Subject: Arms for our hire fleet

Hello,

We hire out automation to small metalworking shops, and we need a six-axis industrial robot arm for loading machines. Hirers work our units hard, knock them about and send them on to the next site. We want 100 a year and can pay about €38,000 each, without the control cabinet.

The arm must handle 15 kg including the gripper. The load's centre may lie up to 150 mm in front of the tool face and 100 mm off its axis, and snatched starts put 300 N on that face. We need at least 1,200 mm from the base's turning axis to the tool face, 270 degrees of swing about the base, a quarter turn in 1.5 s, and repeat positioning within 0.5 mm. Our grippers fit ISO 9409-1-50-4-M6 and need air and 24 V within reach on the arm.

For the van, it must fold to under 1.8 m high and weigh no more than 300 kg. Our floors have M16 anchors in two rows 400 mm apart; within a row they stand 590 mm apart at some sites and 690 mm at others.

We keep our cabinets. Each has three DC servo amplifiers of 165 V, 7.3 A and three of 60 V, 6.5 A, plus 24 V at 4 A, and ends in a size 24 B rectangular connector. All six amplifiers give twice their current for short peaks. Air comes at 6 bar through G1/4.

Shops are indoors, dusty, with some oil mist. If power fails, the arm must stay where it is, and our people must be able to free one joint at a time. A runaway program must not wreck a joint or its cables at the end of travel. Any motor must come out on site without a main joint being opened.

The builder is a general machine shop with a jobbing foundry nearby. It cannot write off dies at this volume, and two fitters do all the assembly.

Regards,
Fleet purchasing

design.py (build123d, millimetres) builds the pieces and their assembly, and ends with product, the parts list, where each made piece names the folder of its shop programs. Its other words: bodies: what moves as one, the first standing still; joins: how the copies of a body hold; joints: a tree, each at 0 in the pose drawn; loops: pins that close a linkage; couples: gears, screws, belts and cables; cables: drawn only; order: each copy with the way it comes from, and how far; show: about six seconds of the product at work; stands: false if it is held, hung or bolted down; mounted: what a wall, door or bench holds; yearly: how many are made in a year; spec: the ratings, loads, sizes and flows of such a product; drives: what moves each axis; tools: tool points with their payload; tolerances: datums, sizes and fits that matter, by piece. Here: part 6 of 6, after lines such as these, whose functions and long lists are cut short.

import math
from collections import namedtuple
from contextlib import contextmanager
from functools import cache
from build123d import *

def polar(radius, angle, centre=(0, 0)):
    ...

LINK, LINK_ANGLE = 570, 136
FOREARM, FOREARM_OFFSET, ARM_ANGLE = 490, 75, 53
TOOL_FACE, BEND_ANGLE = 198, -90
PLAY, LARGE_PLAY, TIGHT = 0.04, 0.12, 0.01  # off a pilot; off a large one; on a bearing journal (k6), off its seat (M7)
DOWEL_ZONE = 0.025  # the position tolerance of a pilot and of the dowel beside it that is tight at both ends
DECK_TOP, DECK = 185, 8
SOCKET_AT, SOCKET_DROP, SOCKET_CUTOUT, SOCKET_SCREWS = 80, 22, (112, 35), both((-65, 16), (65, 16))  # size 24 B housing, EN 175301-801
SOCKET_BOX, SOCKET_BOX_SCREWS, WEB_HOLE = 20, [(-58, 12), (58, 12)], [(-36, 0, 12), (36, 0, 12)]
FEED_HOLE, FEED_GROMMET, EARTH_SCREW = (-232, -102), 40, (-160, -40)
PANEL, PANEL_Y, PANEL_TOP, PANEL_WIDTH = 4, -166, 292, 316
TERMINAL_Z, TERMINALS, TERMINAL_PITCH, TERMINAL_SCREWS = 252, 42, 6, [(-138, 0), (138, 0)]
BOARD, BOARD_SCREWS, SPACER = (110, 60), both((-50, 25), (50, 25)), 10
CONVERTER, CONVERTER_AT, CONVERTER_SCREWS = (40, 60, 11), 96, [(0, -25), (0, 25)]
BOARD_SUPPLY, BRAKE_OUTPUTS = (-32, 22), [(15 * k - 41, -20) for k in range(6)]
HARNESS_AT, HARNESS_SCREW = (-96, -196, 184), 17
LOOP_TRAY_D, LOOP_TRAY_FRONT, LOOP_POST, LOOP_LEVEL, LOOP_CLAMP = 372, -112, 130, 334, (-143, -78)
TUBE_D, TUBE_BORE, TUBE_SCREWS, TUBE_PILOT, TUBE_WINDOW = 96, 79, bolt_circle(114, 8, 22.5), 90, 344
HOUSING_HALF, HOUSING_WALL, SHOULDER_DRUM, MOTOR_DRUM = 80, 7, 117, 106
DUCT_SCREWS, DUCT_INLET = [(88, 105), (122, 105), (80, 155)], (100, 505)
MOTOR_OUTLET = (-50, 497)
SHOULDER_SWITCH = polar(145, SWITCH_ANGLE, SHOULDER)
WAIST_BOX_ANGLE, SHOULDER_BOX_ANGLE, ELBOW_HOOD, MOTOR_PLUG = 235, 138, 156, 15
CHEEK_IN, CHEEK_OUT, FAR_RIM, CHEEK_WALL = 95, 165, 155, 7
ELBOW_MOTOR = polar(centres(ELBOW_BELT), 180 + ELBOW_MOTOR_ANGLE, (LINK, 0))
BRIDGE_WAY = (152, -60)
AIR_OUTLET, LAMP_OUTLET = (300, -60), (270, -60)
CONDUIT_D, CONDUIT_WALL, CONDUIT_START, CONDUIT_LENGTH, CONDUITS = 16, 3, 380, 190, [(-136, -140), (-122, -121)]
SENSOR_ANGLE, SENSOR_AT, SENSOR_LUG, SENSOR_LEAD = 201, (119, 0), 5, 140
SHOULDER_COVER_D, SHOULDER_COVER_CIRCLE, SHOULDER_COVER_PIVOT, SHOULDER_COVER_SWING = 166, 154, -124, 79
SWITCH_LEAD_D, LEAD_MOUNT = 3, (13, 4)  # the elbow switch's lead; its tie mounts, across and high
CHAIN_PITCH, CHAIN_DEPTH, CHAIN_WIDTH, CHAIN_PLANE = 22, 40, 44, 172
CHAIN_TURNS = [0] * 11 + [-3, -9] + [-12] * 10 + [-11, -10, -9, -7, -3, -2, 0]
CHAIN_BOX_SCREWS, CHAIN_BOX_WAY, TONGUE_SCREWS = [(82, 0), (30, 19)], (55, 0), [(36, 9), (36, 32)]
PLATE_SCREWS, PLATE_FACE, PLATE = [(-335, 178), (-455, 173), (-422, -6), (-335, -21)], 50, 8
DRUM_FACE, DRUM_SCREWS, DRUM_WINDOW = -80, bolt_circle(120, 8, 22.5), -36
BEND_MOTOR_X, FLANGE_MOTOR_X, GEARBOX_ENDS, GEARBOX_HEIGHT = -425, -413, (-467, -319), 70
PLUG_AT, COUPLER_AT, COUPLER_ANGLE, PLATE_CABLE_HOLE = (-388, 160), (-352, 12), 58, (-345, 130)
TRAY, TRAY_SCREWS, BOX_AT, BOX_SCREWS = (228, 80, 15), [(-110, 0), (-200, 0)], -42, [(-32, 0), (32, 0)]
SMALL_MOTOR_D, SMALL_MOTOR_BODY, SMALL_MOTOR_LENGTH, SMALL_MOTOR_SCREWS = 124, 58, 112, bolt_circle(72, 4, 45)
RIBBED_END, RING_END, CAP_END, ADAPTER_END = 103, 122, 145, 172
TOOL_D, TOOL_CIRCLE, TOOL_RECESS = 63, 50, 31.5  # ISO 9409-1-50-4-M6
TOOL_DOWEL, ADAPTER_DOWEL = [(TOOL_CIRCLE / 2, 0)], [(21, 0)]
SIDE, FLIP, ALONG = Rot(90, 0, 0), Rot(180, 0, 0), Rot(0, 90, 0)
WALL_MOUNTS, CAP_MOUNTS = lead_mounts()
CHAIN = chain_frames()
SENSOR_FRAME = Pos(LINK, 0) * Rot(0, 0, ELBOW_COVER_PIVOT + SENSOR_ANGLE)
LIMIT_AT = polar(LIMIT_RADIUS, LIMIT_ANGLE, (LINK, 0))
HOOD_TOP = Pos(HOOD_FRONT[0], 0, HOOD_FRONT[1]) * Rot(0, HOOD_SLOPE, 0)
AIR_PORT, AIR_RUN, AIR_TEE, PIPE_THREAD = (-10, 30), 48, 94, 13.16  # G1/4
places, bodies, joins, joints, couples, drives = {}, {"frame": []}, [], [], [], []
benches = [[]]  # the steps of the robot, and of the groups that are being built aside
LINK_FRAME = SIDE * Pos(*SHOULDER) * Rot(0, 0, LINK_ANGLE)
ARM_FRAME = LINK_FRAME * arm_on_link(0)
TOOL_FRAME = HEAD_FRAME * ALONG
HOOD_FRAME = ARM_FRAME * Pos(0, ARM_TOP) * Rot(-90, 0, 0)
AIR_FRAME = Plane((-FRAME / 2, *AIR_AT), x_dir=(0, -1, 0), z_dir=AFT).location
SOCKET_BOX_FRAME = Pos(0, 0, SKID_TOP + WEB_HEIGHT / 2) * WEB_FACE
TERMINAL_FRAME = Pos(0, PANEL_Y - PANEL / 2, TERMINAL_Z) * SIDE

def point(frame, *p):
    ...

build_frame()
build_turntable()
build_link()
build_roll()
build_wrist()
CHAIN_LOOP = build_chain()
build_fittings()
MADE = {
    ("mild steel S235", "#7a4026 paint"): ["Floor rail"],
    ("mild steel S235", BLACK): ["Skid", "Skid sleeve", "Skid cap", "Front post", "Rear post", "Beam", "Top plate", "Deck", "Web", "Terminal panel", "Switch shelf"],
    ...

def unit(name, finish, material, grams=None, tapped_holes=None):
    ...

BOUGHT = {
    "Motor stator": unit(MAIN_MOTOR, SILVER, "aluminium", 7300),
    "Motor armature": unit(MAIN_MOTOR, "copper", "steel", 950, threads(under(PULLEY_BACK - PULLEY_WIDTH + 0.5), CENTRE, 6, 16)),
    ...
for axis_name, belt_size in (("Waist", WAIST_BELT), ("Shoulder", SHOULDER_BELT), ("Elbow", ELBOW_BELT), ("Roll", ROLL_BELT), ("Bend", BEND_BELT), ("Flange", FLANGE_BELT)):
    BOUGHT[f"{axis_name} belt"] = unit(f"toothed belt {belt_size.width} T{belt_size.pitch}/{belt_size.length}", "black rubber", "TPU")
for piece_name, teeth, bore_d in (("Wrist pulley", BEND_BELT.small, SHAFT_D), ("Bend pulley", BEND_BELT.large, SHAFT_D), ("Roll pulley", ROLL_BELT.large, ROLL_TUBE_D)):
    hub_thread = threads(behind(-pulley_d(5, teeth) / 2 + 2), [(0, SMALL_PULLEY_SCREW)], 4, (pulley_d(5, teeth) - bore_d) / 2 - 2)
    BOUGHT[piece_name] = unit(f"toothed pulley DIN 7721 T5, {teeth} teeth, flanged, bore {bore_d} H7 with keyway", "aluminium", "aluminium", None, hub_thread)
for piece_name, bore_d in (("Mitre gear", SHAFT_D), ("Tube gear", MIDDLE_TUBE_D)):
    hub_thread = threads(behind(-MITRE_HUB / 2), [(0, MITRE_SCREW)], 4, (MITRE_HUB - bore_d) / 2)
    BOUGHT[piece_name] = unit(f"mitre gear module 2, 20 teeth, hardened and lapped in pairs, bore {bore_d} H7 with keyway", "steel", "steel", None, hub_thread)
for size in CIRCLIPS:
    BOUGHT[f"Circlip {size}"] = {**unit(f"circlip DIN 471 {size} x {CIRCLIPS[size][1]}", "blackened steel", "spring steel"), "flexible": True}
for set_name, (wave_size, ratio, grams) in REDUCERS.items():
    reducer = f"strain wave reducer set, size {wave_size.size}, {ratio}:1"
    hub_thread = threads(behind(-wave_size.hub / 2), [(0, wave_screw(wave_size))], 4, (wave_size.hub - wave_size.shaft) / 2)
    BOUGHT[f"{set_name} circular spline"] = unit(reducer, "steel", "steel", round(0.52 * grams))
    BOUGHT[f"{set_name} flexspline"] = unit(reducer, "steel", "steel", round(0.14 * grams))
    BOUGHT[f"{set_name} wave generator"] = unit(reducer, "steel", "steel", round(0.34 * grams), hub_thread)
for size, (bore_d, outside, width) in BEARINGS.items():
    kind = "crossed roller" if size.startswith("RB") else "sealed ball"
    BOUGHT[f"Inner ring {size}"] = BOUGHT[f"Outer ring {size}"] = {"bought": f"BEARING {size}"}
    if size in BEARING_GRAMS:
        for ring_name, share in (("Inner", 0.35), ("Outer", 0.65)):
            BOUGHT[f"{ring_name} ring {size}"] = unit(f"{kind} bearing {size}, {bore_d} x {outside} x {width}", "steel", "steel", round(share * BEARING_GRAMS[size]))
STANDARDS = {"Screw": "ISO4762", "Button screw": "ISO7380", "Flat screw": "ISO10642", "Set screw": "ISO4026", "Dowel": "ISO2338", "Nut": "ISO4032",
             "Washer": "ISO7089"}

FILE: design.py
for piece_name in places:
    kind, _, size = piece_name.rpartition(" ")
    if kind in STANDARDS:
        BOUGHT[piece_name] = {"bought": f"{STANDARDS[kind]} {size}"}
    elif kind in ("Grommet", "Bushing"):
        BOUGHT[piece_name] = unit(f"{'push-in ' * (kind == 'Bushing')}cable grommet {size}", "black rubber", "rubber")
    elif kind == "Seal" and size[0].isdigit():
        BOUGHT[piece_name] = unit(f"radial shaft seal {size} NBR", "black rubber", "rubber NBR")
for piece_name in ("Screw M12x25", "Screw M6x16", "Screw M10x16", "Screw M6x12", "Screw M4x20"):  # on the flexsplines, the flex plate and the small circular splines
    BOUGHT[piece_name]["bought"] += " 12.9"
BOUGHT["Screw M12x40"]["finish"] = "blackened steel"
PIECES = {name: {"folder": name.removeprefix("Far ").lower().replace(" ", "_") if name == "Far wrist cover" else name.lower().replace(" ", "_"),
                 "material": material, "finish": finish} for (material, finish), names in MADE.items() for name in names}


# ================================================================ Cables
def via(body, frame, *points):
    return [(body, Vector(point(frame, *p))) for p in points]


def lane(route, number, pitch=7.2):
    """One cable's corners in a bundle that starts along x: lane 0 is its middle, 1 to 6 lie round it, 7 to 9 outside."""
    points = [p for _, p in route]
    ways = [(b - a).normalized() for a, b in zip(points, points[1:])]
    offset, shifted = Vector(0, *polar(pitch * bool(number) if number < 7 else 12.5, 60 * number + 30 * (number > 6))), []
    for (body, p), a, b in zip(route, ways[:1] + ways, ways + ways[-1:]):
        offset -= a * offset.dot(a + b) / a.dot(a + b)
        shifted.append((body, p + offset))
    return shifted

def cable(d, finish, route):
    """A cable that runs straight between the corners of route, bent to 3.2 diameters; from body to body it hangs free."""
    through = []
    for k, (body, p) in enumerate(route):
        (body_before, before), (body_after, after) = route[max(k - 1, 0)], route[min(k + 1, len(route) - 1)]
        ways = [way.normalized() for way, owner in ((p - before, body_before), (after - p, body_after)) if way.length and owner == body]
        if len(ways) == 2:
            reach = max(3.2 * d * math.tan(math.radians(ways[0].get_angle(ways[1])) / 2), 2)
            stations = [(p - ways[0] * reach, ways[0]), (p + ways[1] * reach, ways[1])]
        else:
            stations = [(p, ways[0] if ways else (after - before).normalized())]
        through += [[body, [round(v, 2) for v in at], [round(v, 4) for v in way]] for at, way in stations]
    return {"d": d, "finish": finish, "through": through}


def terminal(number, side):
    """The mouth of a terminal, at the top (1) or the bottom (-1) of the strip."""
    return point(TERMINAL_FRAME, (number - (TERMINALS + 1) / 2) * TERMINAL_PITCH, 30 * side, 20)


def on_frame(*points):
    return via("frame", Pos(), *points)


def in_bundle(number, route):
    (_, start), *rest = lane(route, number)
    mouth = terminal(round(11 + 3 * number), -1)
    return on_frame(mouth, (mouth[0], start.Y, start.Z)) + rest


def over_panel(number, *points):
    x, y, z = terminal(number, 1)
    return on_frame((x, y, z), (x, y, PANEL_TOP + 18), (x, PANEL_Y + 42, PANEL_TOP + 18), *points)


def to_base_socket(number):
    """A lane of the supply bundle, which fans out into a row under the deck."""
    x = 9.5 * number - 38
    return (lane(THROUGH_DECK + via("frame", SOCKET_BOX_FRAME, (x, 0, -56)), number + (number > 6))
            + via("frame", SOCKET_BOX_FRAME, (x, 0, -6), (x, -SOCKET_DROP, 30), (x, -SOCKET_DROP, SOCKET_BOX + 26)))


def to_plug(body, piece, number, run=25):
    return via(body, places[piece][number - 1], (0, 0, MOTOR_PLUG + run), (0, 0, MOTOR_PLUG))


def to_user_box(outlet, conduit, side):
    y, z = conduit
    end = CONDUIT_START + CONDUIT_LENGTH
    return (via("link", LINK_FRAME, (*outlet, -130), (*outlet, -186), (outlet[0] + 30, y, -186), (CONDUIT_START - 18, y, z), (end + 24, y, z),
                (end + 24, y, -182 + side), (end + 16, y + 40, -182 + side))
            + via("arm", ARM_FRAME, (0, 0, -182 + side), (120, 90, -182 + side), (166, 160, -70 + 2 * side), (122, 186, 3 * side))
            + via("arm", HOOD_FRAME * HOOD_TOP, (BOX_AT + 60, -3 * side, 18), (BOX_AT + 40, -3 * side, 18)))


def to_motor_plate(side):
    x, y = PLATE_CABLE_HOLE
    return via("arm", ARM_FRAME, (-200, 10, -42 * side), (-310.5, 10, -42 * side), (-310.5, y, -42 * side), (x, y + 10 * side, -8 * side),
               (x, y, 25 * side), (x, y, 91 * side))


CHAIN_MIDDLE = CHAIN_PLANE + CHAIN_WIDTH / 2
THROUGH_DECK = on_frame((-165, FEED_HOLE[1], 218), (*FEED_HOLE, 218), (*FEED_HOLE, 148))
# From its clamp the loop lies loose on the tray and gives 350 of slack, of which 160 degrees take 170; its corners are tied to the frame here
TO_HOUSING = (on_frame(HARNESS_AT, (LOOP_CLAMP[0], *HARNESS_AT[1:]), (LOOP_CLAMP[0], HARNESS_AT[1], 293),
                       *[(x, y, LOOP_LEVEL) for x, y in ((LOOP_CLAMP[0], -155), (LOOP_CLAMP[0], 80), (-65, 155), (65, 155), (140, 80), (140, -30))])
              + via("turntable", Pos(), (-110, -50, TUBE_WINDOW), (-110, 0, TUBE_WINDOW), (0, 0, TUBE_WINDOW), (0, 0, DUCT_INLET[1])))
TO_NEAR_CHEEK = (TO_HOUSING + via("turntable", SIDE, (*DUCT_INLET, 0)) + via("turntable", SIDE * CHAIN[0], (-96, 0, CHAIN_MIDDLE), (-10, 0, CHAIN_MIDDLE))
                 + [via(f"chain {k + 1}", SIDE * CHAIN[k], (CHAIN_PITCH / 2, 0, CHAIN_MIDDLE))[0] for k in range(1, len(CHAIN_TURNS), 3)]
                 + via("link", SIDE * CHAIN[-1], (10, 0, CHAIN_MIDDLE), (*CHAIN_BOX_WAY, CHAIN_MIDDLE), (*CHAIN_BOX_WAY, 145)))
TO_FAR_CHEEK = TO_NEAR_CHEEK + via("link", LINK_FRAME, (*BRIDGE_WAY, 116), (*BRIDGE_WAY, -136))
TO_ARM = (TO_FAR_CHEEK + via("link", LINK_FRAME, (LINK, 0, -136), (LINK, 0, -102))
          + via("arm", ARM_FRAME, (0, 0, -70), (0, 0, DRUM_WINDOW), (-90, 0, DRUM_WINDOW)))
COUPLER_FRAME = ARM_FRAME * Pos(*COUPLER_AT, PLATE_FACE + PLATE) * Rot(0, 0, COUPLER_ANGLE) * Pos(0, -17, 33)
SHEATH, BLUE, WIRE, EARTH = "#b4b5b2 plastic", "#9db4d6 plastic", "black rubber", "#8fb520 plastic"

# Supply, each rail fused in the control cabinet, through the base socket and eight black looms to the top of the terminal strip
# (one for each motor, one for the brakes, one for switches, lamp and tool):
#   165 V DC, 7.3 A (15 A peak) from each of three servo amplifiers: waist, shoulder and elbow motors, on two bridged pins and one 1 mm2 ETFE core a pole
#   60 V DC, 6.5 A (13 A peak) from each of three servo amplifiers: roll, bend and flange motors, likewise
#   24 V DC, 4 A from the brake contactor: the brake board's 3.15 A fuse and its six outputs, which take 2.5 A; 43 V suppressors set the brakes in 20 ms
#   24 V DC, 1 A from the release box, which has its own fuse and is plugged in instead of the cabinet: each of its six hold-to-run buttons frees one brake alone, through a diode on the brake board
#   24 V DC, 0.75 A from the control: 0.5 A for switches, lamp and tool socket, 0.25 A for the converter that gives the encoders 5 V, 0.9 A
#   Earth: to the frame's earth screw, and from the terminal strip's earth feet through each motor's cable to its housing and the link that carries it
# Each motor's cable has three cores of 1 mm2 (armature, earth), two of 0.25 (brake) and four screened pairs of 0.08 (tachometer, encoder).
# The encoders count 4096 turns by gears, without a battery, so all six axes know their place at power-on; gauges and pins zero them once.
# Each switch has an input of its own. The stop button and the limit switches drop the amplifiers and the brake contactor, which stay off until reset:
#   the waist switch on +x at 162 degrees each way, the shoulder switch at -3 and 133, the elbow limit switch at -49.5 and 73.5.
# The waist switch on -x and the elbow switch only check the zero.
CABLES = [
    # Base socket to the terminals
    *[cable(7, WIRE, over_panel(6 + 2 * k, (terminal(6 + 2 * k, 1)[0], -112, 222 + k)) + to_base_socket(k)) for k in range(8)],
    # Protective earth, from the base socket to a screw of its own on a bare spot of the deck
    cable(4, EARTH, via("frame", Pos(*EARTH_SCREW, DECK_TOP + 2.4), (-16, 0), (-34, 0), (-50, -25, 36)) + to_base_socket(8)[1:]),
    # Terminals to the brake board; each output goes back in a lead that also brings its release core
    *[cable(4, WIRE, over_panel(number, (x, PANEL_Y + 42, TERMINAL_Z - z), (x, PANEL_Y + PANEL / 2 + SPACER + 12, TERMINAL_Z - z)))
      for number, (x, z) in zip((19, 15, 17, 21, 23, 25, 27), [BOARD_SUPPLY, *BRAKE_OUTPUTS])],
    # Terminals to the encoders' converter, and back
    *[cable(4, WIRE, over_panel(number, (terminal(number, 1)[0], PANEL_Y + 42, TERMINAL_Z),
                                (terminal(number, 1)[0], PANEL_Y + PANEL / 2 + CONVERTER[2], TERMINAL_Z))) for number in (36, 38)],
    # Waist motor: armature and brake; tachometer and encoder
    cable(7, SHEATH, over_panel(1, (-300, -135, 300), (-365, -146, 296)) + to_plug("frame", "Motor plug", 1)),
    cable(7, SHEATH, over_panel(3, (-290, -140, 288), (-440, -145, 274), (-520, -130, 258), (-556, -84, 300)) + to_plug("frame", "Motor plug", 2, 32)),
    # Pressure switch and the waist's two limit switches
    cable(5, SHEATH, over_panel(5, (-250, -150, 314), (-256, -160, 392), (-296, -280, 386), (-292, -270, 500), (-296, -255, 578), (-334, -248, 578), (-334, -248, 553))),
    cable(4, SHEATH, over_panel(2, (-200, 0, 308), (-262, 48, 308), (-262, 48, 380), (-262, 10, 380), (-282, 10, 380))),
    cable(4, SHEATH, over_panel(40, (200, 0, 308), (262, 48, 308), (262, 48, 380), (262, 10, 380), (282, 10, 380))),
    # Shoulder motor and limit switch
    cable(7, SHEATH, in_bundle(7, TO_HOUSING) + via("turntable", SIDE, (*MOTOR_OUTLET, -45), (*MOTOR_OUTLET, -125), (-235, 486, -125), (-240, 486, 150),
                                                   (-262, 520, 218)) + to_plug("turntable", "Motor plug", 3, 15)),
    cable(4, BLUE, in_bundle(8, TO_HOUSING) + via("turntable", SIDE, (10, 560, 58), (*SHOULDER_SWITCH, 58), (*SHOULDER_SWITCH, HOUSING_HALF))),
    # Elbow motor, reference switch and limit switch
    cable(7, SHEATH, in_bundle(1, TO_FAR_CHEEK) + via("link", LINK_FRAME, (*ELBOW_MOTOR, -136)) + to_plug("link", "Motor plug", 4)[1:]),
    cable(SWITCH_LEAD_D, BLUE, in_bundle(1.78, TO_NEAR_CHEEK) + via("link", LINK_FRAME, (200, -80, SENSOR_LEAD))
          + [via("link", LINK_FRAME * at, (0, 0, LEAD_MOUNT[1] + SWITCH_LEAD_D / 2))[0] for at in WALL_MOUNTS + CAP_MOUNTS]
          + via("link", LINK_FRAME * SENSOR_FRAME, (74, 0, SENSOR_LEAD), (SENSOR_AT[0] - 3.25, 0, SENSOR_LEAD))),
    cable(3, BLUE, in_bundle(2.22, TO_FAR_CHEEK) + via("link", LINK_FRAME, (*LIMIT_AT, -136), (*LIMIT_AT, -CHEEK_IN - CHEEK_WALL - 12))),
    # Roll motor
    cable(7, SHEATH, in_bundle(0, TO_ARM) + via("arm", ARM_FRAME, (-195, 40, -50)) + to_plug("arm", "Wrist motor plug", 1)),
    # Bend motor, through the coupler, and its brake lead
    cable(7, SHEATH, in_bundle(3, TO_ARM) + to_motor_plate(1) + via("arm", COUPLER_FRAME, (72, 0, 0), (46, 0, 0))),
    cable(7, SHEATH, via("arm", COUPLER_FRAME, (-46, 0, 0), (-78, 0, 0)) + via("arm", ARM_FRAME, (-420, -70, 130)) + to_plug("arm", "Wrist motor plug", 2)),
    cable(5, SHEATH, via("arm", ARM_FRAME, (-457, 8, 135), (-436, -13, 135), (-385, -2, 128), (-350, 45, 112), (-346, 95, 100), (-385, 152, 96),
                         (BEND_MOTOR_X, 162, 96), (BEND_MOTOR_X, FOREARM_OFFSET + SMALL_MOTOR_D / 2, 96))),
    # Flange motor
    cable(7, SHEATH, in_bundle(5, TO_ARM) + to_motor_plate(-1) + via("arm", ARM_FRAME, (-400, 165, -125), (-475, 140, -148)) + to_plug("arm", "Wrist motor plug", 3)),
    # Lamp and tool socket; air from the regulator to the tool's coupling
    cable(4, SHEATH, in_bundle(4, TO_FAR_CHEEK) + to_user_box(LAMP_OUTLET, CONDUITS[1], 4)),
    cable(6, BLUE, via("frame", AIR_FRAME, (-28, *AIR_PORT), (-56, *AIR_PORT))
          + on_frame((-262, -105, 300), (-195, -128, 300), (LOOP_CLAMP[0], -128, LOOP_LEVEL - 7.2))
          + lane(TO_FAR_CHEEK, 6)[4:] + to_user_box(AIR_OUTLET, CONDUITS[0], -4)),
]


def clocked(seat_level, pilot_level, *dowel_holes):
    """The tolerances of a piece of the tool stack, which its pilot centres and one tight dowel drives."""
    pilot = [0, (25 - PLAY) / 2, pilot_level]
    return {"datums": [[0, TOOL_D / 2 - 3, seat_level], pilot],
            "features": [{"at": pilot, "position": DOWEL_ZONE}] + [{"at": list(at), "size": "H7", "position": DOWEL_ZONE} for at in dowel_holes]}


product = {
    "name": "Six-axis industrial robot, 15 kg",
    "yearly": 100,
    "pieces": {**PIECES, **BOUGHT},
    "bodies": bodies,
    "joins": joins,
    "joints": joints,  # the ranges are the controller's; the buffers of axes 1, 2, 3 and 5 stand 1 to 5 degrees beyond them
    "loops": [CHAIN_LOOP],
    "couples": couples,
    "drives": drives,
    "tools": [{"on": "Tool flange-1", "at": point(TOOL_FRAME, 0, 0, TOOL_FACE), "payload_kg": 15}],
    "cables": CABLES,
    "order": benches[0],
    # The bare gearbox is lined up on a mandrel in the roll bore and screwed tight; the dowel holes are reamed through the plate, and the three stay a set.
    "tolerances": {"together": [["Far motor plate", "Arm housing"], ["Far motor plate", "Gearbox"]],
                   "Flange hub": clocked(CAP_END + 1, CAP_END + 3, (*ADAPTER_DOWEL[0], CAP_END - 3)),
                   "Tool adapter": clocked(CAP_END + 1, CAP_END + 3, (*ADAPTER_DOWEL[0], CAP_END + 3), (*TOOL_DOWEL[0], ADAPTER_END - 3)),
                   "Tool flange": clocked(ADAPTER_END, ADAPTER_END - 2, (*TOOL_DOWEL[0], ADAPTER_END + 3))},
    "show": [{"move": {"shoulder cover": -SHOULDER_COVER_SWING}, "seconds": 0.5},
             {"move": {"waist": -35, "shoulder": 85, "elbow": -10, "bend": -25}, "seconds": 1.8},
             {"move": {"flange": 90}, "seconds": 0.6},
             {"move": {"waist": 70, "shoulder": 45, "elbow": -5, "roll": 90, "bend": -70}, "seconds": 1.5},
             {"move": {"shoulder": 65, "elbow": 15, "roll": 180, "bend": -120, "flange": -90}, "seconds": 1.1},
             {"move": {"waist": 0, "shoulder": 0, "elbow": 0, "roll": 0, "bend": 0, "flange": 0}, "seconds": 1.6}],
    "stands": False,
    "mounted": ["Floor rail-1", "Floor rail-2"],
    "spec": {"grams": 235000, "mates": [["Tool flange-1", "PCD 50"]],
             "loads": [{"on": "Tool flange-1", "newtons": 300, "way": [0, 0, -1], "at": point(TOOL_FRAME, 0, 0, TOOL_FACE)}]},  # the payload, lifted at 1 g
}
